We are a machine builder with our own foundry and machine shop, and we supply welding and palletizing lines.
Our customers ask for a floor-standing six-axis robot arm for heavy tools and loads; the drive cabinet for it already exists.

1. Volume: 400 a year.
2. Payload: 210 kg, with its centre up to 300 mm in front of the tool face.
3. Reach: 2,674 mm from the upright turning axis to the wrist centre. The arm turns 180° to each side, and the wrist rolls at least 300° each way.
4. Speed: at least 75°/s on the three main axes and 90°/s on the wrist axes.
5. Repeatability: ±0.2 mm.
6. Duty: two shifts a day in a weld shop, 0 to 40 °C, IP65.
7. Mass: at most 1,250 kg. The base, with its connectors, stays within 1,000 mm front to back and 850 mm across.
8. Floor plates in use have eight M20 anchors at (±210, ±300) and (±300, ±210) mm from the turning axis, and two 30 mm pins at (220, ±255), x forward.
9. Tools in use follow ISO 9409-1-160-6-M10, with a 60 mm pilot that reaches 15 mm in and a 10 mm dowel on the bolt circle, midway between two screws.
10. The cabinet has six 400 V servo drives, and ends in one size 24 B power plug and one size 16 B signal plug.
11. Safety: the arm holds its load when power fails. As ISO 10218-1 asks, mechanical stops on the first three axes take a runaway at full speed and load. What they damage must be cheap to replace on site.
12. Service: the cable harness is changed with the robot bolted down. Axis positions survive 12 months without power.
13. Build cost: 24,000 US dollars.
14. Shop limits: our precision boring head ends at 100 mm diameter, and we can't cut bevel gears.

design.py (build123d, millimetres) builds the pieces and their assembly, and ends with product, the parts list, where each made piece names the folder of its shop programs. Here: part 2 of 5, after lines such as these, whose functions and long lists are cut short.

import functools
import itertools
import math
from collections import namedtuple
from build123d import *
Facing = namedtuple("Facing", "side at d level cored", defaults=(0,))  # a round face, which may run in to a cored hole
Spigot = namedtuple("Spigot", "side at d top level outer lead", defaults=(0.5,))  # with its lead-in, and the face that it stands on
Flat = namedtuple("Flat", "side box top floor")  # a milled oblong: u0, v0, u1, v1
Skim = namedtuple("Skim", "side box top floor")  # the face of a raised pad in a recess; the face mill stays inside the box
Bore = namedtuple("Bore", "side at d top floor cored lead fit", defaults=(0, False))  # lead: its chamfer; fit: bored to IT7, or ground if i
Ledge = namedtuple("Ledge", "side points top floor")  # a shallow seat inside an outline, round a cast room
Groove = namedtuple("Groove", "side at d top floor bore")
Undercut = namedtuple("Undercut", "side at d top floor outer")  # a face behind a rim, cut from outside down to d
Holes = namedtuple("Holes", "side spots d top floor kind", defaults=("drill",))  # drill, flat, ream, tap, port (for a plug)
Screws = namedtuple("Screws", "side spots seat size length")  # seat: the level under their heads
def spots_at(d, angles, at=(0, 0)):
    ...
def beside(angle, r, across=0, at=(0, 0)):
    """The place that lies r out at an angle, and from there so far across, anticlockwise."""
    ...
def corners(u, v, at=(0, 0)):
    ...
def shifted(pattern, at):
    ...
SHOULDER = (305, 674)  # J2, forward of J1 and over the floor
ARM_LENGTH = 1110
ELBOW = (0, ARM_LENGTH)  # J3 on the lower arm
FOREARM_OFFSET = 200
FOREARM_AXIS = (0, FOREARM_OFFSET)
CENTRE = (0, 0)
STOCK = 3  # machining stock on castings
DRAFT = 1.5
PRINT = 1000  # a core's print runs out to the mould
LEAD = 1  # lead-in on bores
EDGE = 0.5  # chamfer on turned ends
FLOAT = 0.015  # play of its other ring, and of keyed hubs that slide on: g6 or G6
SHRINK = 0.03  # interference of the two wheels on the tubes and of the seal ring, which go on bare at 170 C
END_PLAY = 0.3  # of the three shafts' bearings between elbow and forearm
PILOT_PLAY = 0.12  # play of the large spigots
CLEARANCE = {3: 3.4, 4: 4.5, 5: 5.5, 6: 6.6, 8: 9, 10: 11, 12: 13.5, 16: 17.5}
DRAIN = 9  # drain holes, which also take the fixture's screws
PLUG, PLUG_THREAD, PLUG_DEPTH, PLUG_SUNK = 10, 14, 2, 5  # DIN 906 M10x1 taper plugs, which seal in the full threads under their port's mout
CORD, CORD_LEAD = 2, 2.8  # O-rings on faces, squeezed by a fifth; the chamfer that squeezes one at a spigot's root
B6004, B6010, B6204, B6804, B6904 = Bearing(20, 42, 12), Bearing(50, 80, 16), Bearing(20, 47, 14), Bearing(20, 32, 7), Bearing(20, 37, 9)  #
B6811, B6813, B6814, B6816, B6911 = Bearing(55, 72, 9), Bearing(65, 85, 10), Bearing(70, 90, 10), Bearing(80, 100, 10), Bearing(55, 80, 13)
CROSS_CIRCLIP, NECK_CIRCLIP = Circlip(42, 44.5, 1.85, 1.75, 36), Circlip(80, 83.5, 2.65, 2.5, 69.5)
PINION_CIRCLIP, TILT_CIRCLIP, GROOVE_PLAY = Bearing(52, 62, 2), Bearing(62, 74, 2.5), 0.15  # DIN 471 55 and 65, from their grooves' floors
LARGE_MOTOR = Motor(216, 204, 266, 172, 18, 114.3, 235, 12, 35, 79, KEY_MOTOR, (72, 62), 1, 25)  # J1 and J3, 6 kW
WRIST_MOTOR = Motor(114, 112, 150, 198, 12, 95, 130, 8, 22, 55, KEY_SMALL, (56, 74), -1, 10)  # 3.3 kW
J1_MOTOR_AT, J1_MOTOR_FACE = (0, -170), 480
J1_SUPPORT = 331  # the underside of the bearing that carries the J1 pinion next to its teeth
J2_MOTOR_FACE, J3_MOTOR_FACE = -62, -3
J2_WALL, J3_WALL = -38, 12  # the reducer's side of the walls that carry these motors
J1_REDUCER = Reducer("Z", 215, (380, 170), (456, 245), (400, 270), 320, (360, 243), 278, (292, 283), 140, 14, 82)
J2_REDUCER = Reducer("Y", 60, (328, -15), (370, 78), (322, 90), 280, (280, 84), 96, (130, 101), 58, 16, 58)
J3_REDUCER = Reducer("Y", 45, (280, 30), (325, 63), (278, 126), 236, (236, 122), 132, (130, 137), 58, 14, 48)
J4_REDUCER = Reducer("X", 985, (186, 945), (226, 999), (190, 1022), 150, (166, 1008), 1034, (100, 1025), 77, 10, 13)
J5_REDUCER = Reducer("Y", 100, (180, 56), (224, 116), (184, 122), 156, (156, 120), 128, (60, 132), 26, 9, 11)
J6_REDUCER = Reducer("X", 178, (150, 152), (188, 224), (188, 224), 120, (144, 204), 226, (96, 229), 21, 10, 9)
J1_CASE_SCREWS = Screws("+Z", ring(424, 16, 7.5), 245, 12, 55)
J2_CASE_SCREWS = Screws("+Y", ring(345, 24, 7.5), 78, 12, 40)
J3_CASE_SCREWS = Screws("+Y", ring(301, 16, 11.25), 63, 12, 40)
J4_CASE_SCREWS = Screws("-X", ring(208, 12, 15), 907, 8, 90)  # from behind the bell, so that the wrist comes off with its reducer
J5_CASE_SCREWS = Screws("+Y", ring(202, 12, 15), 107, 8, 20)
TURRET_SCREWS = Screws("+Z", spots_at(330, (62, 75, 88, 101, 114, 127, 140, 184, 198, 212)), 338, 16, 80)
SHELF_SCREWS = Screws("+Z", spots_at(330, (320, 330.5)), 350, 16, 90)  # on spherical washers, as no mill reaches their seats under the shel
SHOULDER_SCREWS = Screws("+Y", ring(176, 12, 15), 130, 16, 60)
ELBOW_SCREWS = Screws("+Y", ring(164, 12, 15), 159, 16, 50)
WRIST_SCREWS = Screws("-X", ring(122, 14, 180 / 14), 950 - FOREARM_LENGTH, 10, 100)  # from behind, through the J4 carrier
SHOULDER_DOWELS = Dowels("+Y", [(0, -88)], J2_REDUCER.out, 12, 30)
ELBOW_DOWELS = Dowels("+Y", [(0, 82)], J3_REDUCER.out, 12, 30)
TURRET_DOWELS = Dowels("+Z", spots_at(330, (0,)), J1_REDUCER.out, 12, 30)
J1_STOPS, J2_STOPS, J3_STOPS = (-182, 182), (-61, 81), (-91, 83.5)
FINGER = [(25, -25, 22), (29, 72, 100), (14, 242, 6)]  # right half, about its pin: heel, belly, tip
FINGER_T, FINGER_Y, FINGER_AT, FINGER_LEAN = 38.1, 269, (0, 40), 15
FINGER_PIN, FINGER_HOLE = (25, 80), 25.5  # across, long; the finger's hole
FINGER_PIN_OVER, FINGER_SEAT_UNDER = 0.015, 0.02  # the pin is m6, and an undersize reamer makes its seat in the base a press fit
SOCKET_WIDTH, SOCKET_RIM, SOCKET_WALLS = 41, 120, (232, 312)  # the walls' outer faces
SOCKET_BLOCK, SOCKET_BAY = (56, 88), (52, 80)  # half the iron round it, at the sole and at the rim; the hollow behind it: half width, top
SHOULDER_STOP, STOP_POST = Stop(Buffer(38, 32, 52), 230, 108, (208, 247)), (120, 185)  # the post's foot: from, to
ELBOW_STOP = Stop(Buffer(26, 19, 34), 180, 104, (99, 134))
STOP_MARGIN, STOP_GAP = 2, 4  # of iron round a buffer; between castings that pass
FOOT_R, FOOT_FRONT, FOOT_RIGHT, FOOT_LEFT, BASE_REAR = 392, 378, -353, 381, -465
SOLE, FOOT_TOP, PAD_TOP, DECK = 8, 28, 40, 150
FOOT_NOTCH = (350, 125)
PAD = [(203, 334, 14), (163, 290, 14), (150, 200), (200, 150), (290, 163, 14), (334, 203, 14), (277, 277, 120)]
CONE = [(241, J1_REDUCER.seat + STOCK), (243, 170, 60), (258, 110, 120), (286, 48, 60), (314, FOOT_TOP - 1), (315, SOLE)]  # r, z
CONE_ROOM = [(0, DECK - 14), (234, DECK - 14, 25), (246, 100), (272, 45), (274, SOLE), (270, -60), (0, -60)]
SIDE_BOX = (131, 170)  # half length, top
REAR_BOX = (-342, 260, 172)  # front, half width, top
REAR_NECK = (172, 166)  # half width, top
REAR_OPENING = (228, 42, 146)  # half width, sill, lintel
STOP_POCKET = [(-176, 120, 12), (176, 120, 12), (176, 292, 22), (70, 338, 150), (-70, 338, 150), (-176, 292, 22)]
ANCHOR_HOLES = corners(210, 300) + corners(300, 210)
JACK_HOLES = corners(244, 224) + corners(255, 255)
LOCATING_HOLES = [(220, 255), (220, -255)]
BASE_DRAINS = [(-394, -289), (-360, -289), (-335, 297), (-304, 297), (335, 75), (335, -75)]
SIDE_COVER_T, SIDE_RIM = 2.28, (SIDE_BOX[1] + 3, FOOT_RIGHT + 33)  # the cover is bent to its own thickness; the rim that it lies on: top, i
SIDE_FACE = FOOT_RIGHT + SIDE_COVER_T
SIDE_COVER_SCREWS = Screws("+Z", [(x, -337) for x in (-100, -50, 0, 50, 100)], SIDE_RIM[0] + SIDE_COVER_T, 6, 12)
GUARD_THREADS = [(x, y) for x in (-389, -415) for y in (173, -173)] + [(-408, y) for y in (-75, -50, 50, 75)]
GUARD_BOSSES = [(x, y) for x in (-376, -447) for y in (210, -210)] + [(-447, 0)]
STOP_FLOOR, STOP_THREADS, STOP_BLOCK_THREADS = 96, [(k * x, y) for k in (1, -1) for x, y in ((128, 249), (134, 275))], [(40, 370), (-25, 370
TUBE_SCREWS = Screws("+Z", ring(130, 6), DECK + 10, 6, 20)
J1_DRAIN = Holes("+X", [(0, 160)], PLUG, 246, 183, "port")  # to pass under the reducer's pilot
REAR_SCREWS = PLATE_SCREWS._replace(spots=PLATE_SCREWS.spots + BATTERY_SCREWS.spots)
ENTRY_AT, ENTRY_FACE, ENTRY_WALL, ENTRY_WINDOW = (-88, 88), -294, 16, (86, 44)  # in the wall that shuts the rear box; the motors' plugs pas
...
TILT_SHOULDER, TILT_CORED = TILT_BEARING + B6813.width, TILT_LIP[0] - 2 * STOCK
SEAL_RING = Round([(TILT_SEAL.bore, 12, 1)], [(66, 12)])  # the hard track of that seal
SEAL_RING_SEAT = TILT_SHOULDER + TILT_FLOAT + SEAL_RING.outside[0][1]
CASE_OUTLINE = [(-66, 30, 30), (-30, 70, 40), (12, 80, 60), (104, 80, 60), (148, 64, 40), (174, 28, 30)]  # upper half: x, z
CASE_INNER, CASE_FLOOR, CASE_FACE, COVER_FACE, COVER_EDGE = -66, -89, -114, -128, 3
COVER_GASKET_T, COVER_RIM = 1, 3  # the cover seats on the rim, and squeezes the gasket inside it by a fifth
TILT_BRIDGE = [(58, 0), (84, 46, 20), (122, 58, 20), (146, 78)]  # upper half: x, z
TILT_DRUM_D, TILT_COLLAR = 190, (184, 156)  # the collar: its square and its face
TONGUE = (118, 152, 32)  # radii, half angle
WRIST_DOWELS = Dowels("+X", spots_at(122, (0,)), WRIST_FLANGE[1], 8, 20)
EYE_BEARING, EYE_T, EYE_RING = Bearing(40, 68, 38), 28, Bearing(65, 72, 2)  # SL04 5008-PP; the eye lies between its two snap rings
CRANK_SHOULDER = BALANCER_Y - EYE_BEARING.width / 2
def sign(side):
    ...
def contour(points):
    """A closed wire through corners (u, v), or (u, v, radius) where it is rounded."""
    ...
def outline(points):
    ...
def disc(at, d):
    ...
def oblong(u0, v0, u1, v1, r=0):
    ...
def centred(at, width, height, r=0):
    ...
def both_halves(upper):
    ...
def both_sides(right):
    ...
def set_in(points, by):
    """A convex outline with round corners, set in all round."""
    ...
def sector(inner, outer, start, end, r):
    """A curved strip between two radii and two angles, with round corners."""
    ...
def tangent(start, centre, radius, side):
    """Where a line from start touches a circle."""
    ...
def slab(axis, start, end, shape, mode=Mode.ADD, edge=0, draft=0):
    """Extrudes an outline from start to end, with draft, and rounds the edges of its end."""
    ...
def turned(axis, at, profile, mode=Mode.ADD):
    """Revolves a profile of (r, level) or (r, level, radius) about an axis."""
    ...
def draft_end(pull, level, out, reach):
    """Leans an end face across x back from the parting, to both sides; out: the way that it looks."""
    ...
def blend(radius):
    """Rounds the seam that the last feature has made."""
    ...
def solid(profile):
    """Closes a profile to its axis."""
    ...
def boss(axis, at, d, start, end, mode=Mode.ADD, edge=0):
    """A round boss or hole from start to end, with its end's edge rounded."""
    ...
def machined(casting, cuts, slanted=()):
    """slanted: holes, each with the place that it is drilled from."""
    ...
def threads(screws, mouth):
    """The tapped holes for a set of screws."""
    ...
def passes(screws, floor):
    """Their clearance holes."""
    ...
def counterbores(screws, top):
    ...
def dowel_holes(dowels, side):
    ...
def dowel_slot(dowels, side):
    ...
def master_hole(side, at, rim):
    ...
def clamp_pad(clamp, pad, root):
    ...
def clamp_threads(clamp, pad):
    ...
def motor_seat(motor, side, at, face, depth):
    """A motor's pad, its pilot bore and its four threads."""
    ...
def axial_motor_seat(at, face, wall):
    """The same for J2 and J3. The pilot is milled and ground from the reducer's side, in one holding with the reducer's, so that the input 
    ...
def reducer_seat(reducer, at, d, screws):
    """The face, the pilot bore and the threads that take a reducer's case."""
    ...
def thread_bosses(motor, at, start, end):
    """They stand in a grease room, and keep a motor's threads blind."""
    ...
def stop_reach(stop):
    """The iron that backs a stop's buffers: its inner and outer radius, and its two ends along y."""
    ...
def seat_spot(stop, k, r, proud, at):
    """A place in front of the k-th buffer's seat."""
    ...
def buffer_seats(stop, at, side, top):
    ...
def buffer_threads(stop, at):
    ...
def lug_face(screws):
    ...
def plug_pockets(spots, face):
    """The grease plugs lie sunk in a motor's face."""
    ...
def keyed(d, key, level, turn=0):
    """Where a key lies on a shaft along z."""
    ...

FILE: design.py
def keyseat(d, key, level, turn=0, mode=Mode.SUBTRACT):
    with BuildSketch(Plane(keyed(d, key, level, turn)), mode=Mode.PRIVATE) as slot:
        SlotOverall(key.length, key.width)
    extrude(slot.sketch, amount=key.height, mode=mode)


def half_tooth(module, teeth, r, backlash):
    """Half the angle of a 20 degree involute tooth at radius r."""
    pitch, pressure = module * teeth / 2, math.radians(20)
    here = math.acos(min(1, pitch * math.cos(pressure) / r))
    return (math.pi * module / 2 - backlash) / (2 * pitch) + math.tan(pressure) - pressure - math.tan(here) + here


def tip_d(gear):
    return gear.module * (gear.teeth + 2)


BACKLASH = 0.1  # off each gear's teeth


def hob(gear):
    """Cuts the teeth, one of them on +x."""
    m, pitch = gear.module, gear.module * gear.teeth / 2
    radii, gap = (pitch - m, pitch, pitch + 1.15 * m), math.pi / gear.teeth

    def flank(r, k, less=0.0):
        a = gap + k * (gap - half_tooth(m, gear.teeth, r, BACKLASH) - less / r)
        return r * math.cos(a), r * math.sin(a)

    left, right = ([flank(r, k) for r in radii] for k in (1, -1))
    root = [flank(pitch - 1.25 * m, k, 0.16 * m) for k in (-1, 1)]
    space = Face(Wire([Edge.make_three_point_arc(*left), Edge.make_line(left[2], right[2]), Edge.make_three_point_arc(*right[::-1]),
                       *Wire.make_polygon([right[0], *root, left[0]], close=False).edges()]))
    cutter = Solid.extrude(Pos(0, 0, gear.start - 0.5) * space, (0, 0, gear.end - gear.start + 1))
    with PolarLocations(0, gear.teeth):
        add(cutter, mode=Mode.SUBTRACT)


def spline_outline(spline, pointed=False):
    """The corners of a splined hole, with a gap on +x; pointed: where the hub's teeth end."""
    m, pitch, points = spline.module, spline.module * spline.teeth / 2, []
    flank = [(r, math.degrees(half_tooth(m, spline.teeth, r, BACKLASH - SPLINE_PLAY))) for r in (pitch - 0.55 * m, pitch, pitch + 0.6 * m, pitch + 1.2 * m)]
    flank = [(r, (170 - 5 * k) / spline.teeth) for k, (r, _) in enumerate(flank)] if pointed else flank
    for tooth in range(spline.teeth):
        for side, steps in ((-1, flank), (1, flank[::-1])):
            points += [spots_at(2 * r, [360 * tooth / spline.teeth + side * angle])[0] for r, angle in steps]
    return points


def splined_hub(spline, mouth=0, pointed=False):
    """Cuts a hub's teeth, and the cone that leads the shaft in at their start."""
    r = spline.module * (spline.teeth - 1) / 2
    slab("Z", spline.start, spline.end, spline_outline(spline), Mode.SUBTRACT)
    if pointed:
        ends = [Wire.make_polygon([(*p, spline.start + z) for p in spline_outline(spline, not z)]) for z in (0, SPLINE_POINT)]
        add(Solid.make_loft(ends, ruled=True), mode=Mode.SUBTRACT)
    if mouth:
        turned("Z", CENTRE, solid([(r + mouth, spline.start), (r - 1, spline.start + mouth + 1)]), Mode.SUBTRACT)


# ================================================================ Base
def rear_face(side, top, floor):
    return Flat(side, (BASE_REAR - 22, -REAR_BOX[1] - 62, BASE_REAR, REAR_BOX[1] + 62), top, floor)


def socket_outline():
    """Its walls lie against the leaning finger, above its belly."""
    (x0, z0), (x1, z1) = (beside(-FINGER_LEAN, u, v, FINGER_AT) for u, v, _ in FINGER[1:])
    sole, rim = (x0 + (x1 - x0) * (z - z0) / (z1 - z0) for z in (SOLE, SOCKET_RIM))
    return both_sides([(sole, SOLE), (rim, SOCKET_RIM, 8), (rim + 12, SOCKET_RIM), (rim + 12, SOCKET_RIM + 4)])


@functools.cache
def base_room():
    """The hollow under the cone, its hand hole through the side box, the cable way to the rear box, and the stop finger's socket, which drains through the sole."""
    half, sill, lintel = REAR_OPENING
    with BuildPart() as room:
        turned("Z", CENTRE, CONE_ROOM)
        slab("Y", -204, FOOT_RIGHT - 40, oblong(16 - SIDE_BOX[0], 20, SIDE_BOX[0] - 16, SIDE_BOX[1] - 26, 12), edge=8)
        slab("Y", 150, 286, oblong(-158, 22, 158, 82, 12), edge=8)
        slab("Y", *SOCKET_WALLS, both_sides([(SOCKET_BLOCK[0], SOLE), (SOCKET_BLOCK[1], STOP_FLOOR), (SOCKET_BLOCK[1], DECK)]), Mode.SUBTRACT)
        slab("Y", FINGER_Y - SOCKET_WIDTH / 2, FINGER_Y + SOCKET_WIDTH / 2, socket_outline())
        slab("Z", SOLE, SOCKET_BAY[1], oblong(-SOCKET_BAY[0], SOCKET_WALLS[1], SOCKET_BAY[0], FOOT_LEFT - 20, 12), edge=8)
        slab("X", -150, REAR_BOX[0] - 30, oblong(12 - REAR_NECK[0], sill, REAR_NECK[0] - 12, lintel - 12, 14))
        wall = ENTRY_FACE + STOCK
        slab("X", wall, wall + ENTRY_WALL, centred(CENTRE, 400, 400), Mode.SUBTRACT)
        slab("X", wall + 1, ENTRY_FACE - STOCK, oblong(*ENTRY_PAD, 9), Mode.SUBTRACT, edge=2)
        slab("X", ENTRY_FACE - 2 * STOCK, wall + ENTRY_WALL, centred(ENTRY_AT, *ENTRY_WINDOW, 3))
        (x, z), face = BASE_PAD[1:3]  # the lug for the trunk's clamp
        slab("Z", DECK, z - TRUNK_CLAMP.length / 2 - 5, oblong(x - CLAMP_WIDTH / 2 - 5, face, x + CLAMP_WIDTH / 2 + 5, face + 24, 4), Mode.SUBTRACT, edge=3)
        boss("Z", CENTRE, 156, DECK, DECK - 21, Mode.SUBTRACT, edge=4)  # keeps the cable tube's threads blind
        slab("X", BASE_REAR - 40, REAR_BOX[0] - 18, oblong(-half, sill, half, lintel, 14), edge=8)
    return room.part


@functools.cache
def base_casting():
    with BuildPart() as base:
        with BuildSketch(mode=Mode.PRIVATE) as foot:
            Circle(FOOT_R)
            add(outline(oblong(-FOOT_R, FOOT_RIGHT, FOOT_FRONT, FOOT_LEFT)), mode=Mode.INTERSECT)
            add(outline(oblong(BASE_REAR - STOCK, -310, -200, 310, 30)))
            add(outline(oblong(FOOT_NOTCH[0], -FOOT_NOTCH[1], 2 * FOOT_R, FOOT_NOTCH[1])), mode=Mode.SUBTRACT)
            fillet(foot.vertices().filter_by_position(Axis.X, -FOOT_R, FOOT_R), 8)
        turned("Z", CENTRE, solid(CONE))
        slab("Z", SOLE, SIDE_BOX[1], oblong(-SIDE_BOX[0] - 4, FOOT_RIGHT - 20, SIDE_BOX[0] + 4, -100, 12), edge=7, draft=DRAFT)
        blend(12)
        slab("Z", SOLE, REAR_NECK[1], oblong(REAR_BOX[0] - 20, -REAR_NECK[0] - 4, -100, REAR_NECK[0] + 4, 12), edge=10, draft=DRAFT)
        blend(10)
        slab("Z", SOLE, 162, STOP_POCKET, draft=DRAFT)  # the pocket of the J1 stop
        slab("Z", SOLE, REAR_BOX[2], oblong(BASE_REAR - STOCK - 5, -REAR_BOX[1] - 4, REAR_BOX[0] + 4, REAR_BOX[1] + 4, 12), edge=6, draft=DRAFT)
        slab("X", BASE_REAR - STOCK, BASE_REAR - 20, centred(CENTRE, 600, 400), Mode.SUBTRACT)
        slab("Z", SOLE, 170, oblong(-70, 300, 70, FOOT_LEFT, 10), edge=5, draft=DRAFT)
        slab("Z", SOLE, FOOT_TOP, foot.sketch, edge=4, draft=DRAFT)
        for i, j in corners(1, 1):
            pad = [(i * p[0], j * p[1], *p[2:]) for p in PAD]
            slab("Z", SOLE + 1, PAD_TOP + STOCK, pad, edge=3, draft=5)
            slab("Z", SOLE + 1, -STOCK, pad, draft=5)
        slab("Z", SIDE_BOX[1] - 8, SIDE_RIM[0] + STOCK, oblong(4 - SIDE_BOX[0], FOOT_RIGHT + 5, SIDE_BOX[0] - 4, SIDE_RIM[1], 5), edge=2, draft=5)
        slab("Y", SIDE_FACE, FOOT_RIGHT - 30, oblong(-SIDE_BOX[0] - 6, 0, SIDE_BOX[0] + 6, 200), Mode.SUBTRACT)
        for k in (1, -1):  # posts, pads and bosses for the harness guard
            turned("Z", (-312, k * 136), solid([(25, 150), (23, 194, 4)]))
            slab("Z", REAR_BOX[2] - 2, REAR_BOX[2] + 5, centred((-390, k * 173), 74, 26, 8), edge=2, draft=5)
        slab("Z", REAR_BOX[2] - 2, REAR_BOX[2] + 5, centred((-408, 0), 28, 176, 8), edge=2, draft=5)
        for at in GUARD_BOSSES:
            turned("Z", at, solid([(13, REAR_BOX[2] - 2), (12, REAR_BOX[2] + 5, 2)]))
        slab("Z", 172, STOP_FLOOR, both_sides([(82, 246, 60), (136, 226, 12), (156, 282, 12), (52, 322, 12), (52, FOOT_LEFT - 20, 12)]), Mode.SUBTRACT, edge=6, draft=DRAFT)
        slab("Z", STOP_FLOOR - 2, SOCKET_RIM, oblong(-SOCKET_BLOCK[1], SOCKET_WALLS[0] + 6, SOCKET_BLOCK[1], SOCKET_WALLS[1], 8), edge=3, draft=DRAFT)
        add(base_room(), mode=Mode.SUBTRACT)
        recess = J1_REDUCER.pilot[0] / 2 - STOCK
        turned("Z", CENTRE, [(0, 100), (46, 100), (47, DECK + STOCK), (79, DECK + STOCK), (82, DECK - 1), (recess - 2, DECK - 1, 8), (recess, 230), (0, 230)], Mode.SUBTRACT)
    return base.part


PAD_BOXES = [(min(i * 140, i * 346), min(j * 115, j * 346), max(i * 140, i * 346), max(j * 115, j * 346)) for i, j in corners(1, 1)]
BASE_JIG = [Holes("+Z", BASE_DRAINS, DRAIN, FOOT_TOP + 1, SOLE - 1)]
BASE_CUTS = [
    *[Flat("-Z", box, -STOCK - 1, 0) for box in PAD_BOXES], rear_face("-Z", 0, 90),
    *reducer_seat(J1_REDUCER, CENTRE, 492, J1_CASE_SCREWS), rear_face("+Z", REAR_BOX[2] + 2, 88),
    Flat("+Z", (-SIDE_BOX[0] - 4, FOOT_RIGHT - 2, SIDE_BOX[0] + 4, SIDE_RIM[1] + 6), SIDE_RIM[0] + STOCK + 1, SIDE_RIM[0]),
    Skim("-X", (ENTRY_PAD[0] - 3, ENTRY_PAD[1] - 7, ENTRY_PAD[2] + 56, ENTRY_PAD[3] + 7), ENTRY_FACE - STOCK - 1, ENTRY_FACE),
    Facing("+Z", CENTRE, 170, DECK, 90), Bore("+Z", CENTRE, TUBE_PILOT, DECK, DECK - 12, 90, CORD_LEAD, True), threads(TUBE_SCREWS, DECK),
    Holes("+Z", ANCHOR_HOLES, 38, PAD_TOP + STOCK + 1, PAD_TOP, "flat"), Holes("+Z", ANCHOR_HOLES, 22, PAD_TOP, -1),  # for M20 anchors
    Holes("-Z", JACK_HOLES, 20, 0, PAD_TOP + STOCK + 6, "tap"), *[Bore("-Z", at, 30, 0, PAD_TOP + STOCK + 1, 0, LEAD, True) for at in LOCATING_HOLES]]

BASE_LAST = [
    threads(REAR_SCREWS, BASE_REAR), threads(ENTRY_SCREWS, ENTRY_FACE), threads(BASE_EARTH, lug_face(BASE_EARTH)), clamp_threads(TRUNK_CLAMP, BASE_PAD), J1_DRAIN,
    master_hole("-Y", (0, 198), -CONE[0][0] - 1),
    threads(SIDE_COVER_SCREWS, SIDE_RIM[0]), Holes("+Z", GUARD_THREADS + GUARD_BOSSES, 6, REAR_BOX[2] + 5, REAR_BOX[2] - 7, "tap"),
    Holes("+Z", STOP_THREADS, 8, STOP_FLOOR, STOP_FLOOR - 8, "tap"), Holes("+Z", STOP_BLOCK_THREADS, 6, 170, 158, "tap"),
    Holes("+Y", [FINGER_AT], FINGER_HOLE, FOOT_LEFT, FOOT_LEFT - 22), Holes("+Y", [FINGER_AT], FINGER_PIN[0] - FINGER_SEAT_UNDER, SOCKET_WALLS[1], SOCKET_WALLS[0] - 1, "ream")]


def make_base():
    return machined(base_casting(), BASE_JIG + BASE_CUTS + BASE_LAST)


# ================================================================ Turret
@functools.cache
def turret_rooms():
    """In the stand, behind the J2 reducer, round the J1 gears, and in the box between the balancer's brackets."""
    sunk, pilot, seat, spigot = TABLE_TOP - 6, LARGE_MOTOR.pilot / 2 - STOCK, J2_REDUCER.pilot[0] / 2 - STOCK, J1_REDUCER.spigot[0] / 2 - STOCK
    with BuildPart() as stand:
        slab("Y", DRUM_RIGHT + 16, J2_REDUCER.seat - 16, [(156, sunk + 12, 10), (318, sunk + 12, 10), (394, 478, 10), (300, 462, 200), (164, 520, 10)], edge=8)
        slab("X", 168, 306, [(20, sunk + 12), (102, sunk + 12, 8), (102, 364, 8), (54, 397, 20), (20, 397)])
        slab("Y", 20, PRINT, centred((262, 424), 96, 60, 28))
        slab("X", 300, PRINT, centred(OVAL[:2], OVAL[2], OVAL[3], 28))
    with BuildPart() as drum:
        turned("Y", SHOULDER, solid([(pilot, -PRINT), (pilot, J2_WALL), (seat, J2_WALL, 10), (seat, PRINT)]))
        thread_bosses(LARGE_MOTOR, SHOULDER, J2_WALL - 4, J2_WALL + 8)
    with BuildPart() as gears:
        turned("Z", CENTRE, solid([(spigot, -PRINT), (spigot, GEAR_ROOM_TOP, 4), (47, GEAR_ROOM_TOP), (47, 360)]))
        r, top = B6911.outer / 2 - STOCK, J1_SUPPORT + B6911.width + 1  # a cone leads the pinion's bearing into its seat
        turned("Z", J1_MOTOR_AT, solid([(40, 285.5), (40.5, J1_SUPPORT - 11), (r, J1_SUPPORT - 7), (r, top), (r + 7, top + 7), (59, top + 10, 4),
                                        (59, J1_MOTOR_FACE - 24), (pilot, J1_MOTOR_FACE - 12), (pilot, PRINT)]))
    with BuildPart() as tie:
        slab("Z", TABLE_TOP, TIE_BOX_TOP - TIE_BOX_WALL, set_in([(*p, TIE_BOX_WALL + 8) for p in TIE_BOX], TIE_BOX_WALL), edge=6)
        for at in TIE_BOX_HOLES:
            boss("X", at, TIE_BOX_HOLE_D, TIE_BOX[0][0] + 2 * TIE_BOX_WALL, -PRINT)
    return stand.part, drum.part, gears.part, tie.part


@functools.cache
def turret_casting():
    drum, hood, (x0, x1, face, top) = DRUM_D / 2, HOOD_D / 2, WINDOW_FRAME
    left, sunk = J2_REDUCER.seat + STOCK, TABLE_TOP - 6
    brow = tangent(SHOULDER_FOOT, SHOULDER, drum - 2, 1)
    bend = [p + 0.42 * (q - p) for p, q in zip(SHOULDER_FOOT, brow)]
    with BuildPart(mode=Mode.PRIVATE) as cowl:  # the hood over the J2 motor, which runs down into the front leg
        for inset, mode in ((0, Mode.ADD), (HOOD_WALL, Mode.SUBTRACT)):
            foot, knee = ((u - 1.3 * inset, v - inset / 10) for u, v in (SHOULDER_FOOT, bend))
            heel = (150 + inset, 505 - inset / 10)
            with BuildSketch(mode=Mode.PRIVATE) as shape:
                with Locations(SHOULDER):
                    Circle(hood - inset)
                add(outline([foot, (*knee, 250), tangent(knee, SHOULDER, hood - inset, 1), SHOULDER, tangent(heel, SHOULDER, hood - inset, -1), heel, (heel[0] - 1.5 * inset, foot[1])]))
            slab("Y", DRUM_RIGHT + 8, HOOD_FOOT - 4, shape.sketch, mode)
        slab("X", 100, 500, [(HOOD_RIM, 900), (HOOD_RIM, 630, 300), (HOOD_FOOT, sunk + 8), (HOOD_FOOT, 300), (-200, 300), (-200, 900)], Mode.SUBTRACT)
        slab("Y", 0, -200, oblong(100, 300, 200, top - 12), Mode.SUBTRACT)
    with BuildPart() as turret:
        slab("Z", TABLE_BOTTOM, TABLE_TOP - STOCK, TABLE, edge=6)
        turned("Z", CENTRE, solid([(186, J1_REDUCER.out - STOCK), (196, TABLE_BOTTOM + 2), (190, TABLE_TOP - 8), (184, TABLE_TOP + STOCK, 6)]))
        blend(6)
        for at in corners(SIDE_LUGS[0], 1):  # lugs for the lifting frame
            slab("Y", at[1] * 270, at[1] * SIDE_LUGS[1], centred((at[0], 316), SIDE_LUGS[2], SIDE_LUGS[2], 6), edge=3)
        slab("Z", TABLE_BOTTOM + 2, DOG_BOTTOM, centred(DOG_AT, 46, 26, 6), edge=3, draft=DRAFT)  # the dog of the J1 stop
        slab("Y", DOG_BRACE, DOG_AT[1] - 5, both_sides([(20, 250), (26, 280, 30), (74, TABLE_BOTTOM + 3)]))  # its gussets
        slab("X", -20, 20, [(DOG_AT[1], DOG_BOTTOM + 4), (DOG_AT[1] + 16, DOG_BOTTOM + 4), (DOG_BRACE, 250), (DOG_AT[1], 250)])  # and its brace
        clamp_pad(RISER_CLAMP, TURRET_PAD, sunk)
        boss("Z", (306, -120), 26, TABLE_BOTTOM + 8, TABLE_BOTTOM - 16, edge=3)
        slab("Z", 378, 392, oblong(250, 60, 322, 186, 8), edge=3)  # the ledge of the zero pointer
        # the J1 motor's pedestal
        turned("Z", J1_MOTOR_AT, solid([(60, 280), (96, TABLE_BOTTOM + 2), (96, sunk), (78, sunk + 14, 20), (78, 442, 20), (98, 462)]))
        slab("Z", J1_MOTOR_FACE + STOCK, 459, Pos(J1_MOTOR_AT) * motor_flange(LARGE_MOTOR), edge=7)
        blend(6)
        clamp_pad(TRUNK_CLAMP, J1_PAD, J1_MOTOR_AT[1] + 50)
        slab("Y", J1_MOTOR_AT[1] - 50, PEDESTAL_PAD[2], centred(PEDESTAL_PAD[0], *PEDESTAL_PAD[1], 6), edge=3)
        # the drum and its sloping stand
        stand = [(140, sunk), SHOULDER_FOOT, brow, SHOULDER, (122, 620), (150, 480, 120)]
        slab("Y", DRUM_RIGHT + 2, J2_REDUCER.seat - 2, stand, edge=6)
        slab("X", 150, SHOULDER_FOOT[0] - 1, [(40, sunk), (118, sunk), (118, 372, 8), (62, 410, 30), (40, 470)], edge=5)
        turned("Y", SHOULDER, solid([(drum, DRUM_RIGHT, 12), (drum, 4), (drum + 2, 6), (drum + 2, left)]))
        inner, outer, _, end = stop_reach(SHOULDER_STOP)  # the post of the J2 buffers
        head = [(*seat_spot(SHOULDER_STOP, k, r, STOCK, SHOULDER), 4) for k, r in ((1, outer + 13), (1, inner - 3), (0, inner - 3), (0, outer + 2))]
        slab("Y", 20, end, [*((x, sunk - 8) for x in STOP_POST), *head], edge=2)
        add(cowl.part)
        boss("Y", SHOULDER, HOOD_D - 2 * HOOD_WALL + 4, DRUM_RIGHT + 2, J2_MOTOR_FACE - STOCK)
        slab("Y", 54, 12, [(420, 590), (428, 516), (FRONT_LUG[0] + 16, FRONT_LUG[1] - 30, 10), (FRONT_LUG[0] + 34, FRONT_LUG[1] + 16, 10), (470, 632)], edge=4)
        blend(3)
        # the frame that holds the motor cables, and its shelf
        slab("Y", face + 20, face, oblong(x0, sunk - 8, x1, top, 10), edge=4)
        slab("Z", sunk, top - 2, [(x1 - 18, face + 6), (x1 - 1, face + 6), (x1 - 1, -205, 20), (236, -150, 40), (236, -50), (220, -50), (220, -156, 40), (x1 - 18, -210)])
        slab("Z", top - 17, top - 1, [(x, max(y, face + 3), *r) for x, y, *r in SHELF], edge=3)
        for pad in FRAME_PADS:
            slab("Y", face + 2, FRAME_PAD_FACE, oblong(*pad, 5), edge=2)
        slab("Y", FRAME_PAD_FACE - 1, face + 22, WINDOW, Mode.SUBTRACT)
        # the balancer's brackets
        for k, shape in ((-1, INNER_BRACKET), (1, OUTER_BRACKET)):
            slab("Y", BALANCER_Y + k * (BRACKET_GAP + 3), BALANCER_Y + k * (BRACKET_GAP + 33), shape, edge=7)
            boss("Y", TRUNNION, BRACKET_BOSS, BALANCER_Y + k * BRACKET_GAP, BALANCER_Y + k * BRACKET_OUT, edge=8)
        slab("Z", sunk, TIE_BOX_TOP, TIE_BOX, edge=8)
        blend(5)
        slab("Z", 745, 790, oblong(5, 19, 65, 66, 12), edge=8)  # a pad for a cable tie
        add(turret_rooms(), mode=Mode.SUBTRACT)
        plug_pockets(J2_PLUGS, J2_MOTOR_FACE)
    return turret.part


def pin_screws(k, at, seat):
    return Screws("+Y" if k > 0 else "-Y", [(at[0] + u, at[1] + v) for u, v in PIN_SCREW_RING], seat + k * PIN_FLANGE[1], 8, 20)


def trunnion_seat(k):
    side, face, floor = "+Y" if k > 0 else "-Y", BALANCER_Y + k * BRACKET_OUT, BALANCER_Y + k * (BRACKET_OUT - 18)
    return [Bore(side, TRUNNION, PIN_RECESS, face + k, floor, 0), Bore(side, TRUNNION, PIN_SEAT, floor, BALANCER_Y + k * (BRACKET_GAP - 1), 0, LEAD, True),
            threads(pin_screws(k, TRUNNION, floor), floor)]


DRUM_HOLES = Holes("-Y", [shifted(J2_CASE_SCREWS, SHOULDER).spots[k] for k in range(-2, 10)], 10.2, DRUM_RIGHT, J2_REDUCER.seat + STOCK)  # the J2 case screws' holes run through
TURRET_JIG = [
    Holes("+Z", TABLE_DRAINS, DRAIN, TABLE_TOP, TABLE_BOTTOM - 1), Holes("-Y", [FRONT_LUG], 11, 11, 55), DRUM_HOLES,
    Holes("+Y", TIE_HOLES[:1], DRAIN, 67, 18), Holes("+Y", TIE_HOLES[1:], DRAIN, DRUM_RIGHT + 17, DRUM_RIGHT),
    Holes("-Y", J2_PLUGS, PLUG, J2_MOTOR_FACE + PLUG_SUNK, -36, "port"), Holes("-Y", [PEDESTAL_PORT], PLUG, PEDESTAL_PAD[2], J1_MOTOR_AT[1] - 34, "port")]
TURRET_RECESSES = Holes("+Z", TURRET_SCREWS.spots, 27, TABLE_TOP + 12, TABLE_TOP, "flat")
TURRET_CUTS = [
    Facing("-Z", CENTRE, 384, J1_REDUCER.out, 280), Bore("-Z", CENTRE, J1_REDUCER.spigot[0], J1_REDUCER.out, GEAR_ROOM_TOP - 6, 280, LEAD, True), dowel_slot(TURRET_DOWELS, "-Z"),
    Bore("-Z", CENTRE, TUBE_SEAL.outer, GEAR_ROOM_TOP, TUBE_SEAL_TOP, TUBE_SEAL.outer - 2 * STOCK, LEAD, True),
    TURRET_RECESSES, passes(TURRET_SCREWS, J1_REDUCER.out - 1),
    *motor_seat(LARGE_MOTOR, "+Z", J1_MOTOR_AT, J1_MOTOR_FACE, 14), Bore("+Z", J1_MOTOR_AT, B6911.outer + FLOAT, J1_SUPPORT + B6911.width + 5, J1_SUPPORT - 1, B6911.outer - 2 * STOCK, 0, True),
    *reducer_seat(J2_REDUCER, SHOULDER, DRUM_D + 6, J2_CASE_SCREWS), *trunnion_seat(1),
    *buffer_seats(SHOULDER_STOP, SHOULDER, "+Y", stop_reach(SHOULDER_STOP)[-1] + 1),
    *axial_motor_seat(SHOULDER, J2_MOTOR_FACE, J2_WALL), *trunnion_seat(-1)]
TURRET_LAST = [clamp_threads(RISER_CLAMP, TURRET_PAD), clamp_threads(TRUNK_CLAMP, J1_PAD), passes(SHELF_SCREWS, J1_REDUCER.out - 1),
               Holes("+Z", [(0, J1_MOTOR_AT[1] + 50)], DRAIN, J1_SUPPORT + 26, GEAR_ROOM_TOP - 1),  # takes the grease past the pinion's bearing
               master_hole("-Y", (0, 240), DOG_AT[1] - 12), Holes("-Y", [FRONT_LUG], J2_PIN, 12, 56, "ream"),
               Holes("-Y", [(34, PEDESTAL_PORT[1])], 6, PEDESTAL_PAD[2], PEDESTAL_PAD[2] + 12, "tap"), Holes("+Y", [(-189, 526)], 12, BALANCER_Y + BRACKET_GAP + 33, BALANCER_Y + BRACKET_GAP + 15, "tap"),
               *(Holes("-Y", spots, 5, face, face + 10, "tap") for spots, face in ((FRAME_THREADS, WINDOW_FRAME[2]), (FRAME_PAD_THREADS, FRAME_PAD_FACE))),
               *(Holes(side, [(x, 316) for x in (SIDE_LUGS[0], -SIDE_LUGS[0])], 16, sign(side) * SIDE_LUGS[1], sign(side) * (SIDE_LUGS[1] - 30), "tap") for side in ("-Y", "+Y"))]

TURRET_SLANTED = buffer_threads(SHOULDER_STOP, SHOULDER)


def make_turret():
    return machined(turret_casting(), TURRET_JIG + TURRET_CUTS + TURRET_LAST, TURRET_SLANTED)


# ================================================================ Lower arm
def eased(rows, z):
    """The row at z, on curves that pass through the given rows and never overshoot them."""
    rates = [[(q - p) / (b[0] - a[0]) for p, q in zip(a, b)] for a, b in zip(rows, rows[1:])]
    slopes = [rates[0], *([2 * p * q / (p + q) if p * q > 0 else 0 for p, q in zip(a, b)] for a, b in zip(rates, rates[1:])), rates[-1]]
    k = next(k for k in range(len(rates)) if rows[k + 1][0] >= z - 1e-6)
    h = rows[k + 1][0] - rows[k][0]
    t = (z - rows[k][0]) / h
    return [(1 - t) ** 2 * ((1 + 2 * t) * a + t * h * p) + t * t * ((3 - 2 * t) * b + (t - 1) * h * q) for a, b, p, q in zip(rows[k], rows[k + 1], slopes[k], slopes[k + 1])]


def arm_body(start, end, wall, count):
    """The arm's box section, lofted through its rows and set in by wall."""
    sections = []
    for k in range(count):
        z, rear, front, inner, outer, crease, bevel = eased(ARM_ROWS, start + (end - start) * k / (count - 1))
        rear, front, inner, outer = rear + wall, front - wall, inner + wall, outer - wall
        sections.append(Pos(0, 0, z) * contour([(rear, inner, 16 - wall / 2), (crease - wall / 3, inner, 30), (front, bevel + wall * 0.8, 14 - wall / 2),
                                               (front, outer, 22 - wall), (rear, outer, 22 - wall)]))
    return Solid.make_loft(sections)


@functools.cache
def arm_room():
    """The hollow, with the pockets over both rings of screws, the window in the shoulder's rim, and the hatch."""
    plate = SHOULDER_SCREWS.seat + 2
    with BuildPart() as room:
        add(arm_body(*ARM_ROOM, ARM_WALL, 20))
        boss("Y", CENTRE, SHOULDER_POCKET_D + 2 * POCKET_RIM, 110, PRINT, Mode.SUBTRACT)
        blend(5)
        slab("Z", 0, SHOULDER_POCKET_D / 2 + 2 * POCKET_RIM, centred(*RIM_WINDOW))
        boss("Y", ELBOW, ELBOW_HUB_D, *ELBOW_HUB, Mode.SUBTRACT, edge=14)
        slab("Y", 160, ARM_PAD[2], centred(ARM_PAD[1], RISER_CLAMP.length + 6, CLAMP_WIDTH + 6, 8), Mode.SUBTRACT, edge=2)
        boss("Y", *ARM_EARTH.spots, 20, 160, lug_face(ARM_EARTH) + STOCK, Mode.SUBTRACT, edge=2)
        slab("Y", 280, PRINT, centred(HATCH_AT, HATCH_SIZE[0] - 42, HATCH_SIZE[1] - 40, 24))
        boss("Y", CENTRE, SHOULDER_POCKET_D, PRINT, plate - 0.5, edge=POCKET_FILLET)
        boss("Y", ELBOW, ELBOW_POCKET_D, PRINT, ELBOW_SCREWS.seat + 2, edge=4)
    return room.part


@functools.cache
def arm_casting():
    hub, plate, (near, far) = J2_REDUCER.out - STOCK, SHOULDER_SCREWS.seat + 2, ELBOW_HUB
    flare = [(-60, 262), (-84, 240), (-108, 186, 150), (-178, 112, 120), (-215, 24)]
    root, tip = STOP_FACE
    back_lug = [(*beside(BACK_LUG, tip, -BACK_LUG_WIDTH), 8), (*beside(BACK_LUG, tip), 4)]
    with BuildPart() as arm:
        add(arm_body(ARM_ROWS[0][0], ARM_ROWS[-1][0], 0, 28))
        slab("X", -200, 200, [(150, -44), (270, -44), (270, 18), (190, -30, 60)], Mode.SUBTRACT)
        boss("Y", CENTRE, SHOULDER_HUB_D, hub, plate, edge=8)
        # the crank's fork
        slab("Y", hub + 5, BALANCER_Y - CRANK_SLOT - 1, [*flare[:2], (*flare[2][:2], 40), *back_lug, (*beside(BACK_LUG, root - 6), 6), (-198, 24), (-150, -60), (-40, 0)], edge=3)
        boss("Y", CRANK, CRANK_INNER_BOSS, hub + 4, BALANCER_Y - CRANK_SLOT - 0.5, edge=4)
        boss("Y", CRANK, PIN_SEAT - 1, plate - 4, CRANK_SHOULDER + STOCK)
        slab("Y", BALANCER_Y + CRANK_SLOT + 1, CRANK_OUT - 5, flare + [(-130, -20), (-30, 20)], edge=6)
        boss("Y", CRANK, CRANK_BOSS, BALANCER_Y + CRANK_SLOT, CRANK_OUT + STOCK, edge=4)
        # the brow over the shoulder drum, the stops' lugs, and the pads for the user's cable clamps
        slab("Y", 124, BROW[2], sector(*BROW[:2], *BROW[3:], 14), edge=6)
        slab("Y", 130, 98, [(-74, 222), (-66, 322, 14), (34, 322, 14), (56, 226)], edge=6)
        blend(2)
        slab("Y", hub + 1, STOP_SPAN[1], Rot(0, 0, J2_STOPS[1]) * outline(STOP_LUG), edge=3)
        slab("Y", hub + 8, STOP_SPAN[0], Rot(0, 0, J2_STOPS[1]) * outline([(-38, -196, 5), (*beside(SHOULDER_STOP.tips[1], root + 4), 4), *STOP_LUG[3:]]), edge=3)
        slab("Y", hub + 9, STOP_SPAN[0], [(*beside(BACK_LUG, root + 4, -BACK_LUG_WIDTH), 8), *back_lug, (*beside(BACK_LUG, root + 4), 4)], edge=3)
        inner, outer, start, end = stop_reach(ELBOW_STOP)  # the lug of the J3 buffers, and its gusset
        lug = [(*seat_spot(ELBOW_STOP, k, r, STOCK, ELBOW), 3) for k, r in ((0, inner - 12), (0, outer), (1, outer), (1, inner - 12))]
        for level in (start, far - 14):
            slab("Y", end, level, lug, edge=2)
        gusset = [seat_spot(ELBOW_STOP, k, r, proud, ELBOW) for k, r, proud in ((0, inner - 10, 46), (0, outer - 4, 0), (1, outer - 4, 0), (1, inner - 10, 46))]
        slab("Y", far - 17, end + STOP_GAP, [*gusset, beside(sum(ELBOW_STOP.tips) / 2, inner - 10, 0, ELBOW)], edge=2)
        slab("Y", 160, end + STOP_GAP, [(-100, 970), (-92, 890, 36), (-14, 890, 36), (0, 970)], edge=12)
        for at in ARM_PADS:
            slab("Y", 170, ARM_PADS_FACE, centred(at, *ARM_PADS_SIZE, 16), edge=4)
            blend(4)
        slab("Y", 300, HATCH_FACE + STOCK, centred(HATCH_AT, *HATCH_SIZE, 22))
        blend(6)
        boss("Y", CENTRE, SHOULDER_POCKET_D + 20, 110, plate)
        slab("X", *RIM_RAMP_SPAN, RIM_RAMP, edge=4)
        slab("X", *FORK_WEB_SPAN, FORK_WEB, edge=4)
        boss("Y", ELBOW, ELBOW_HUB_D, near, far, edge=14)
        add(arm_room(), mode=Mode.SUBTRACT)
        boss("Y", ELBOW, 284, near - 1, J3_REDUCER.out - STOCK, Mode.SUBTRACT)
        for at, reducer in ((CENTRE, J2_REDUCER), (ELBOW, J3_REDUCER)):
            boss("Y", at, reducer.spigot[0] - 2 * STOCK, reducer.out - 10, reducer.out + 14, Mode.SUBTRACT, edge=4)
    return arm.part


ARM_JIG = [Holes("-Y", ARM_DRAINS, DRAIN, J2_REDUCER.out - 4, 134), Holes("+Y", ARM_PLUGS, PLUG, ELBOW_SCREWS.seat + 2, J3_REDUCER.out + 12, "port"),
           clamp_threads(RISER_CLAMP, ARM_PAD)]
ARM_LAST = [Holes("-Y", [J2_MASTER], J2_PIN, STOP_SPAN[0], STOP_SPAN[1] + 2, "ream"), master_hole("-X", (100, ARM_LENGTH), -ELBOW_HUB_D / 2), threads(ARM_EARTH, lug_face(ARM_EARTH)),
            Holes("+Y", [RIM_DRAIN], DRAIN, 254, 230)]

ARM_CUTS = [
    Facing("-Y", CENTRE, 296, J2_REDUCER.out, 120), Bore("-Y", CENTRE, J2_REDUCER.spigot[0], J2_REDUCER.out, J2_REDUCER.out + 7, 120, LEAD), dowel_slot(SHOULDER_DOWELS, "-Y"),
    Facing("-Y", ELBOW, 280, J3_REDUCER.out, 120), Bore("-Y", ELBOW, 290, ELBOW_HUB[0], J3_REDUCER.out, 280, LEAD),
    Bore("-Y", ELBOW, J3_REDUCER.spigot[0], J3_REDUCER.out, J3_REDUCER.out + 7, 120, LEAD), dowel_slot(shifted(ELBOW_DOWELS, ELBOW), "-Y"),
    counterbores(SHOULDER_SCREWS, 136), passes(SHOULDER_SCREWS, J2_REDUCER.out - 1),
    counterbores(shifted(ELBOW_SCREWS, ELBOW), ELBOW_SCREWS.seat + 6), passes(shifted(ELBOW_SCREWS, ELBOW), J3_REDUCER.out - 1),
    Facing("+Y", CRANK, CRANK_BOSS, CRANK_OUT), Bore("+Y", CRANK, PIN_SEAT, CRANK_OUT, CRANK_SHOULDER, 0, LEAD, True), Bore("+Y", CRANK, EYE_BEARING.bore, CRANK_SHOULDER, 95, 0, 0, True),
    threads(pin_screws(1, CRANK, CRANK_OUT), CRANK_OUT),
    Flat("+Y", (HATCH_AT[0] - 62, HATCH_AT[1] - 87, HATCH_AT[0] + 62, HATCH_AT[1] + 87), HATCH_FACE + STOCK + 1, HATCH_FACE), threads(HATCH_SCREWS, HATCH_FACE),
    Facing("+Y", *ARM_EARTH.spots, 23, lug_face(ARM_EARTH)), *buffer_seats(ELBOW_STOP, ELBOW, "-Y", ELBOW_HUB[0])]
ARM_SLANTED = buffer_threads(ELBOW_STOP, ELBOW)


def make_lower_arm():
    return machined(arm_casting(), ARM_JIG + ARM_CUTS + ARM_LAST, ARM_SLANTED)


# ================================================================ Elbow
@functools.cache
def elbow_rooms():
    """Behind the J3 reducer, and round the wrist's gears."""
    pilot, seat, small = LARGE_MOTOR.pilot / 2 - STOCK, J3_REDUCER.pilot[0] / 2 - STOCK, WRIST_MOTOR.pilot / 2 - STOCK
    with BuildPart() as hub:
        turned("Y", CENTRE, solid([(pilot, -PRINT), (pilot, J3_WALL), (seat, J3_WALL, 4), (seat, PRINT)]))
        thread_bosses(LARGE_MOTOR, CENTRE, J3_WALL - 4, 26.5)
    with BuildPart() as gears:
        boss("X", FOREARM_AXIS, GEAR_ROOM_D, PRINT, 138 + STOCK, edge=8)
        for (at, face), end in zip(WRIST_MOTORS, (222, 198, 172)):
            turned("X", at, solid([(small, -PRINT), (small, face + 9), (48, face + 11), (48, end, 3)]))
    return hub.part, gears.part


def anvil(outer, k):
    """A horn on the ring, with its face at z = 0 and its back below (k = -1) or above it."""
    with BuildPart() as horn:
        slab("X", 100, 2 * outer, [(y, k * behind, r) for y, behind, r in ANVIL])
        boss("Y", CENTRE, 2 * outer, RING_RIGHT, 140, Mode.INTERSECT)
        blend(2)
        boss("Y", CENTRE, RING_D - 10, RING_RIGHT, 140, Mode.SUBTRACT)
    return horn.part


@functools.cache
def elbow_casting():
    front, rear, left = GEARBOX_FRONT + STOCK, GEARBOX_REAR - STOCK, J3_REDUCER.seat + STOCK
    with BuildPart() as elbow:
        turned("Y", CENTRE, solid([(RING_D / 2 - 1, RING_RIGHT, 6), (RING_D / 2, left)]))
        turned("Y", CENTRE, solid([(150, RING_RIGHT - 1), (146, J3_MOTOR_FACE - STOCK, 5)]), Mode.SUBTRACT)
        for angle in (-20, -70, -110, -160):  # ribs round the motor
            slab("Y", J3_MOTOR_FACE, RING_RIGHT + 3, spots_at(2 * 154, (angle - 2, angle + 2)) + spots_at(2 * 137, (angle + 3, angle - 3)), edge=2)
        turned("X", FOREARM_AXIS, solid([(GEARBOX_D / 2 - 4, rear, 10), (GEARBOX_D / 2, front, 3)]))
        blend(4)
        slab("Y", *NECK_WEB_Y, NECK_WEB)  # it carries the forearm's moment from the gear case over the ring
        slab("X", rear + 8, front - 5, both_sides([(124, 220), (127, GEARBOX_TOP, 70)]), edge=6)
        slab("X", 214, front - 6, [(-58, 340), (-58, CREST_TOP, 4), (58, CREST_TOP, 4), (58, 354), (124, 354, 4), (124, 290), (90, 290)], edge=2)
        boss("Z", CREST_BOSS, 38, GEARBOX_TOP - 4, CREST_TOP, edge=2)
        for at, face in WRIST_MOTORS:
            slab("X", face + 24, face - STOCK, centred(at, WRIST_MOTOR.square, WRIST_MOTOR.square, 10))
        boss("X", J6_MOTOR_AT, 112, J6_MOTOR_FACE + 10, 186, edge=12)
        blend(2)
        slab("Y", -120, -156, oblong(150, 140, 188, 212, 6), edge=3)  # a pad for the user's valves
        slab("Y", -116, -130, oblong(168, 252, 208, 300, 8), edge=2)
        clamp_pad(RISER_CLAMP, ELBOW_PAD, 124)
        slab("Y", ELBOW_PAD[1][1] - 6, ELBOW_PAD[1][1] + 6, [(-158, 126), (-100, 126), (-150, 56)])
        # the lug for the user's range limiter, with its ribs to the ring and the gear case
        slab("Y", 0, -68, [(150, 110), (200, 110), (216, 66, 30), (252, 54, 6), (252, -6, 10), (180, -6), (170, 50, 20)], edge=4)
        slab("Y", 20, -30, [(140, 104), (196, 104), (212, 62, 30), (247, 50, 6), (247, -8, 14), (122, -108), (146, -30), (146, 40)], edge=4)
        slab("Z", 92, 108, [(122, -96, 10), (200, -66), (200, -10), (112, -10)])
        # the way of the J3 buffers past the gear case, and their anvils
        _, outer, start, _ = stop_reach(ELBOW_STOP)
        boss("Y", CENTRE, 2 * (outer + STOP_GAP + 3), 140, start - STOP_GAP, Mode.SUBTRACT, edge=3)
        for angle, k in zip(ANVILS, (-1, 1)):
            add(Rot(0, -angle, 0) * anvil(outer + STOP_MARGIN, k))
        boss("Y", CENTRE, RING_D + 6, left, 140, Mode.SUBTRACT)  # room for the arm's hub
        add(elbow_rooms(), mode=Mode.SUBTRACT)
        plug_pockets(J3_PLUGS, J3_MOTOR_FACE)
    return elbow.part


ELBOW_JIG = [Holes("-Y", J3_PLUGS, PLUG, J3_MOTOR_FACE + PLUG_SUNK, 14, "port"), Holes("-Y", [(226, 24)], DRAIN, -69, 21),
             Holes("+X", shifted(FOREARM_SCREWS, FOREARM_AXIS).spots, CLEARANCE[FOREARM_SCREWS.size], GEARBOX_FRONT + STOCK + 1, J6_MOTOR_FACE - 5)]
ELBOW_RECESSES = counterbores(shifted(FOREARM_SCREWS, FOREARM_AXIS), J6_MOTOR_FACE - 5)._replace(d=19)
ELBOW_CUTS = [
    *reducer_seat(J3_REDUCER, CENTRE, RING_D + 2, J3_CASE_SCREWS), *axial_motor_seat(CENTRE, J3_MOTOR_FACE, J3_WALL),
    *[cut for at, face in WRIST_MOTORS for cut in motor_seat(WRIST_MOTOR, "-X", at, face, 12)], ELBOW_RECESSES,
    Facing("+X", FOREARM_AXIS, GEARBOX_D + 2, GEARBOX_FRONT, GEAR_ROOM_D), Bore("+X", FOREARM_AXIS, FOREARM_SPIGOT[0], GEARBOX_FRONT, FOREARM_SPIGOT[1] - 2, GEAR_ROOM_D, CORD_LEAD),
    Facing("+X", FOREARM_AXIS, 68, 138), Bore("+X", FOREARM_AXIS, B6004.outer + FLOAT, 138, INNER_SHAFT.start, 0, LEAD, True), Holes("+X", [FOREARM_AXIS], 34, INNER_SHAFT.start, INNER_SHAFT.start - 2, "flat"),
    dowel_holes(shifted(FOREARM_DOWELS, FOREARM_AXIS), "+X")]
ELBOW_LAST = [clamp_threads(RISER_CLAMP, ELBOW_PAD), master_hole("-X", (25, 0), -RING_D / 2),
              Holes("+Z", [(205, J4_MOTOR_AT[0])], PLUG, GEARBOX_TOP, 343, "port"), Holes("+Y", [(190, FOREARM_OFFSET)], PLUG, 126, 84, "port"),
              Holes("+X", corners(16, 16, (-38, 26)), 6, 252, 242, "tap"), Holes("+X", [(-144, z) for z in (160, 200)], 6, 188, 178, "tap")]


def make_elbow_housing():
    return machined(elbow_casting(), ELBOW_JIG + ELBOW_CUTS + ELBOW_LAST)


# ================================================================ Forearm, about its own axis
@functools.cache
def forearm_room():
    root, bell = ROOT_SEAL.outer / 2 - STOCK, BELL_SEAL.outer / 2 - STOCK
    with BuildPart() as room:
        turned("X", CENTRE, [(0, 130), (78, 150), (78, ROOT_WALL[0] - 8), (70, ROOT_WALL[0]), (root, ROOT_WALL[0]), (root, ROOT_WALL[1]), *FOREARM_ROOM,
                             (bell, BELL_WALL[0]), (bell, BELL_WALL[1]), (90, BELL_WALL[1], 4), (90, 1060), (0, 1080)])
    return room.part


@functools.cache
def forearm_casting():
    with BuildPart() as forearm:
        spigot, end = FOREARM_SPIGOT[0] / 2 + STOCK, FOREARM_SPIGOT[1] - STOCK
        turned("X", CENTRE, solid([(76, end), (spigot, end + 1), (spigot, FOREARM_SKIN[0][1] - 2), *FOREARM_SKIN, (90, J4_REDUCER.seat + STOCK)]))
        for at in FOREARM_PADS:  # for the user's cables
            slab("Z", 60, FOREARM_PADS_FACE, centred(at, *FOREARM_PADS_SIZE, 11), edge=3, draft=3)
            blend(3)
        slab("X", 256, 272, centred((-100, 0), 22, 26, 6), edge=2, draft=5)
        add(forearm_room(), mode=Mode.SUBTRACT)
    return forearm.part


FOREARM_JIG = [Holes("-X", CORE_HOLES, PLUG, ROOT_WALL[0], ROOT_WALL[1] + 3, "port"), Holes("+X", CORE_HOLES, PLUG, BELL_WALL[1], BELL_WALL[0] - 3, "port")]
ROOT_SHOULDER = ROOT_BEARING + B6814.width + END_PLAY
FOREARM_CUTS = [
    Facing("-X", CENTRE, 192, FOREARM_SPIGOT[1], 150), Spigot("-X", CENTRE, FOREARM_SPIGOT[0] - PILOT_PLAY, FOREARM_SPIGOT[1], GEARBOX_FRONT, 248),
    Bore("-X", CENTRE, B6814.outer + FLOAT, ROOT_WALL[0], ROOT_SHOULDER, ROOT_SEAL.outer - 2 * STOCK, LEAD, True),
    Bore("-X", CENTRE, ROOT_SEAL.outer, ROOT_SHOULDER, ROOT_SEAL_AT + ROOT_SEAL.width, ROOT_SEAL.outer - 2 * STOCK, EDGE, True),
    threads(FOREARM_SCREWS, GEARBOX_FRONT), dowel_holes(FOREARM_DOWELS, "-X"),
    *reducer_seat(J4_REDUCER, CENTRE, 246, J4_CASE_SCREWS)[:2], Holes("+X", J4_CASE_SCREWS.spots, CLEARANCE[J4_CASE_SCREWS.size], J4_REDUCER.seat, J4_CASE_SCREWS.seat - 5),
    Undercut("+X", CENTRE, 192, J4_CASE_SCREWS.seat, J4_CASE_SCREWS.seat - 6, 246),
    Bore("+X", CENTRE, BELL_SEAL.outer, BELL_WALL[1], BELL_WALL[1] - BELL_SEAL.width - 1, BELL_SEAL.outer - 2 * STOCK, LEAD, True)]
FOREARM_LAST = [Holes("+Y", [(938, 0)], PLUG, 120, 86, "port"), master_hole("+Z", (975, 0), 120)]


def make_forearm():
    return machined(forearm_casting(), FOREARM_JIG + FOREARM_CUTS + FOREARM_LAST)


# ================================================================ Wrist
def circlip_groove(side, at, clip, face):
    return Groove(side, at, clip.groove, face + sign(side) * clip.width, face, clip.bore)


def cross_seat(at, mouth):
    """The seat of a cross shaft's two bearings, with its shoulder and circlip groove."""
    return [Bore("-Y", at, B6004.outer + FLOAT, mouth, -MITRE_SEAT, 0, EDGE, True), Holes("-Y", [at], 36, -MITRE_SEAT, -36, "flat"),
            circlip_groove("-Y", at, CROSS_CIRCLIP, CROSS_BEARINGS[0])]


NECK_SEAT = (NECK_BEARING - 4, NECK_BEARING + B6811.width + 2)


@functools.cache
def wrist_room():
    pilot, seat, relief = J5_REDUCER.pilot[0] / 2 - STOCK, B6811.outer / 2 - STOCK, B6010.outer / 2 - STOCK
    with BuildPart() as room:
        turned("X", CENTRE, [(0, -300), (relief, -290), (relief, NECK_SEAT[0] - 2), (seat, NECK_SEAT[0] + 1), (seat, NECK_SEAT[1] - 2), (relief, NECK_SEAT[1] - 1), (relief, -20), (0, -20)])
        turned("Y", CENTRE, [(0, -41), (38, -41, 5), (38, 19), (60, 23, 4), (60, 53), (pilot, 53), (pilot, 170), (0, 190)])
    return room.part


@functools.cache
def wrist_casting():
    d, back = WRIST_FLANGE
    with BuildPart() as wrist:
        spigot, rear, end = J4_REDUCER.spigot[0] / 2 + STOCK, back - 8 - STOCK, TRUNNION_END - STOCK
        turned("X", CENTRE, solid([(d / 2, back - STOCK - 2), (d / 2, FLANGE_FRONT, 3), *NECK]))
        draft_end("Z", back - STOCK - 1, -1, d / 2 + 1)
        turned("X", CENTRE, solid([(36, rear), (spigot, rear + 1), (spigot, back)]))
        turned("Y", CENTRE, [(0, end), (TILT_SEAL.bore / 2 + 1, end + 1.5), *WRIST_BARREL, (86, J5_REDUCER.seat + STOCK), (0, J5_REDUCER.seat + STOCK)])
        for k in (1, -1):  # the rib from the neck to the barrel
            slab("Z", 0, k * 26, [(-178, 30), (-178, 46), (-112, 72, 30), (-60, 72), (-60, 30)], edge=8, draft=DRAFT)
        slab("Y", -40, NECK_PAD_FACE - 2, centred(NECK_PAD, 28, 42, 12), edge=3, draft=5)  # for the user's cable clamp
        slab("X", NECK_PAD[0] - 15, NECK_PAD[0] + 15, both_halves([(NECK_PAD_FACE - 5, 22), (NECK_PAD_FACE - 1, 22), (NECK_PAD_FACE - 1.8, 0)]), Mode.SUBTRACT)
        boss("X", WRIST_PORT, 22, FLANGE_FRONT - 4, -193, edge=3)
        add(wrist_room(), mode=Mode.SUBTRACT)
    return wrist.part


WRIST_CUTS = [
    Facing("-X", CENTRE, 112, WRIST_FLANGE[1] - 8, 74), Spigot("-X", CENTRE, J4_REDUCER.spigot[0] - PILOT_PLAY, WRIST_FLANGE[1] - 8, WRIST_FLANGE[1], 186), dowel_slot(WRIST_DOWELS, "-X"),
    Bore("-X", CENTRE, B6010.outer + FLOAT, WRIST_FLANGE[1] - 8, PINION_BEARING + B6010.width, 74, LEAD, True), circlip_groove("-X", CENTRE, NECK_CIRCLIP, PINION_BEARING),
    Bore("-X", CENTRE, B6811.outer + FLOAT, NECK_SEAT[0] - 2, NECK_SEAT[1], 66, 0, True), threads(WRIST_SCREWS, WRIST_FLANGE[1]),
    *reducer_seat(J5_REDUCER, CENTRE, 230, J5_CASE_SCREWS),
    Facing("-Y", CENTRE, 78, TRUNNION_END), Spigot("-Y", CENTRE, B6813.bore - FLOAT, TRUNNION_END, TILT_SHOULDER + TILT_FLOAT, 80),
    Spigot("-Y", CENTRE, SEAL_RING.inside[0][0] + SHRINK, TILT_SHOULDER + TILT_FLOAT, SEAL_RING_SEAT, 84, 0), *cross_seat(CENTRE, TRUNNION_END),
    Undercut("-Y", CENTRE, TILT_CIRCLIP.bore, TILT_BEARING - TILT_FLOAT - TILT_CIRCLIP.width - GROOVE_PLAY, TILT_BEARING - TILT_FLOAT, TILT_CIRCLIP.outer),
    Facing("-Y", NECK_PAD, 46, NECK_PAD_FACE)]
WRIST_LAST = [*(Holes(side, [(8, -8)], PLUG, sign(side) * 49, sign(side) * 34, "port") for side in ("-Z", "+Z")), Holes("+X", [WRIST_PORT], PLUG, -193, WRIST_FLANGE[1] - 1, "port"),
              Holes("-Y", spots_at(16, (90, 270), NECK_PAD), 5, NECK_PAD_FACE, NECK_PAD_FACE + 10, "tap"), master_hole("+Z", (-214, 0), WRIST_FLANGE[0] / 2), master_hole("+Z", (0, 85), WRIST_BARREL[-1][0])]


def make_wrist_body():
    return machined(wrist_casting(), WRIST_CUTS + WRIST_LAST)


@functools.cache
def tilt_room():
    """Round the last pair of mitre gears, and behind the J6 reducer."""
    pilot = J6_REDUCER.pilot[0] / 2 - STOCK
    with BuildPart() as room:
        boss("Y", SECOND_CROSS, 64, -41, 12, edge=10)
        slab("X", SECOND_CROSS[0], 150, oblong(-41, -32, 12, 32))
        turned("X", CENTRE, solid([(34, 116, 5), (34, 148), (pilot, 148), (pilot, PRINT)]))
    return room.part


@functools.cache
def tilt_casting():
    face = J6_REDUCER.seat + STOCK
    with BuildPart() as tilt:
        slab("Y", CASE_INNER - 4, 62, both_halves(TILT_BRIDGE))
        turned("X", CENTRE, solid([(62, 112), (TILT_DRUM_D / 2 - 1, 138, 12), (TILT_DRUM_D / 2, face)]))
        slab("X", 132, TILT_COLLAR[1], centred(CENTRE, TILT_COLLAR[0], TILT_COLLAR[0], 26), edge=4)
        blend(4)
        slab("Y", 40, J5_REDUCER.out + STOCK, sector(*TONGUE[:2], -TONGUE[2], TONGUE[2], 12))
        turned("Y", CENTRE, solid([(56, 7), (74, 14.5, 6), (74, 38), (116.5, 49, 6), (116.5, 140)]), Mode.SUBTRACT)  # room for the wrist body
        slab("Y", CASE_FACE - STOCK, CASE_INNER, both_halves(CASE_OUTLINE), edge=8)
        turned("Y", CENTRE, solid([(48, CASE_INNER - 1), (43, CASE_INNER + TILT_LIP[1])]))
        # rooms
        for shape in (disc(CENTRE, tip_d(SUN_GEAR) + 4), disc(SECOND_CROSS, tip_d(PLANET_GEAR) + 4), oblong(0, -48, SECOND_CROSS[0], 48)):
            slab("Y", CASE_FACE - 10, CASE_FLOOR, shape, Mode.SUBTRACT)
        boss("Y", CENTRE, TILT_CORED, CASE_FLOOR - 1, CASE_INNER + TILT_LIP[1], Mode.SUBTRACT)
        add(tilt_room(), mode=Mode.SUBTRACT)
    return tilt.part


COVER_LEDGE = Ledge("-Y", set_in(both_halves(CASE_OUTLINE), COVER_RIM), CASE_FACE, CASE_FACE + 0.8 * COVER_GASKET_T)
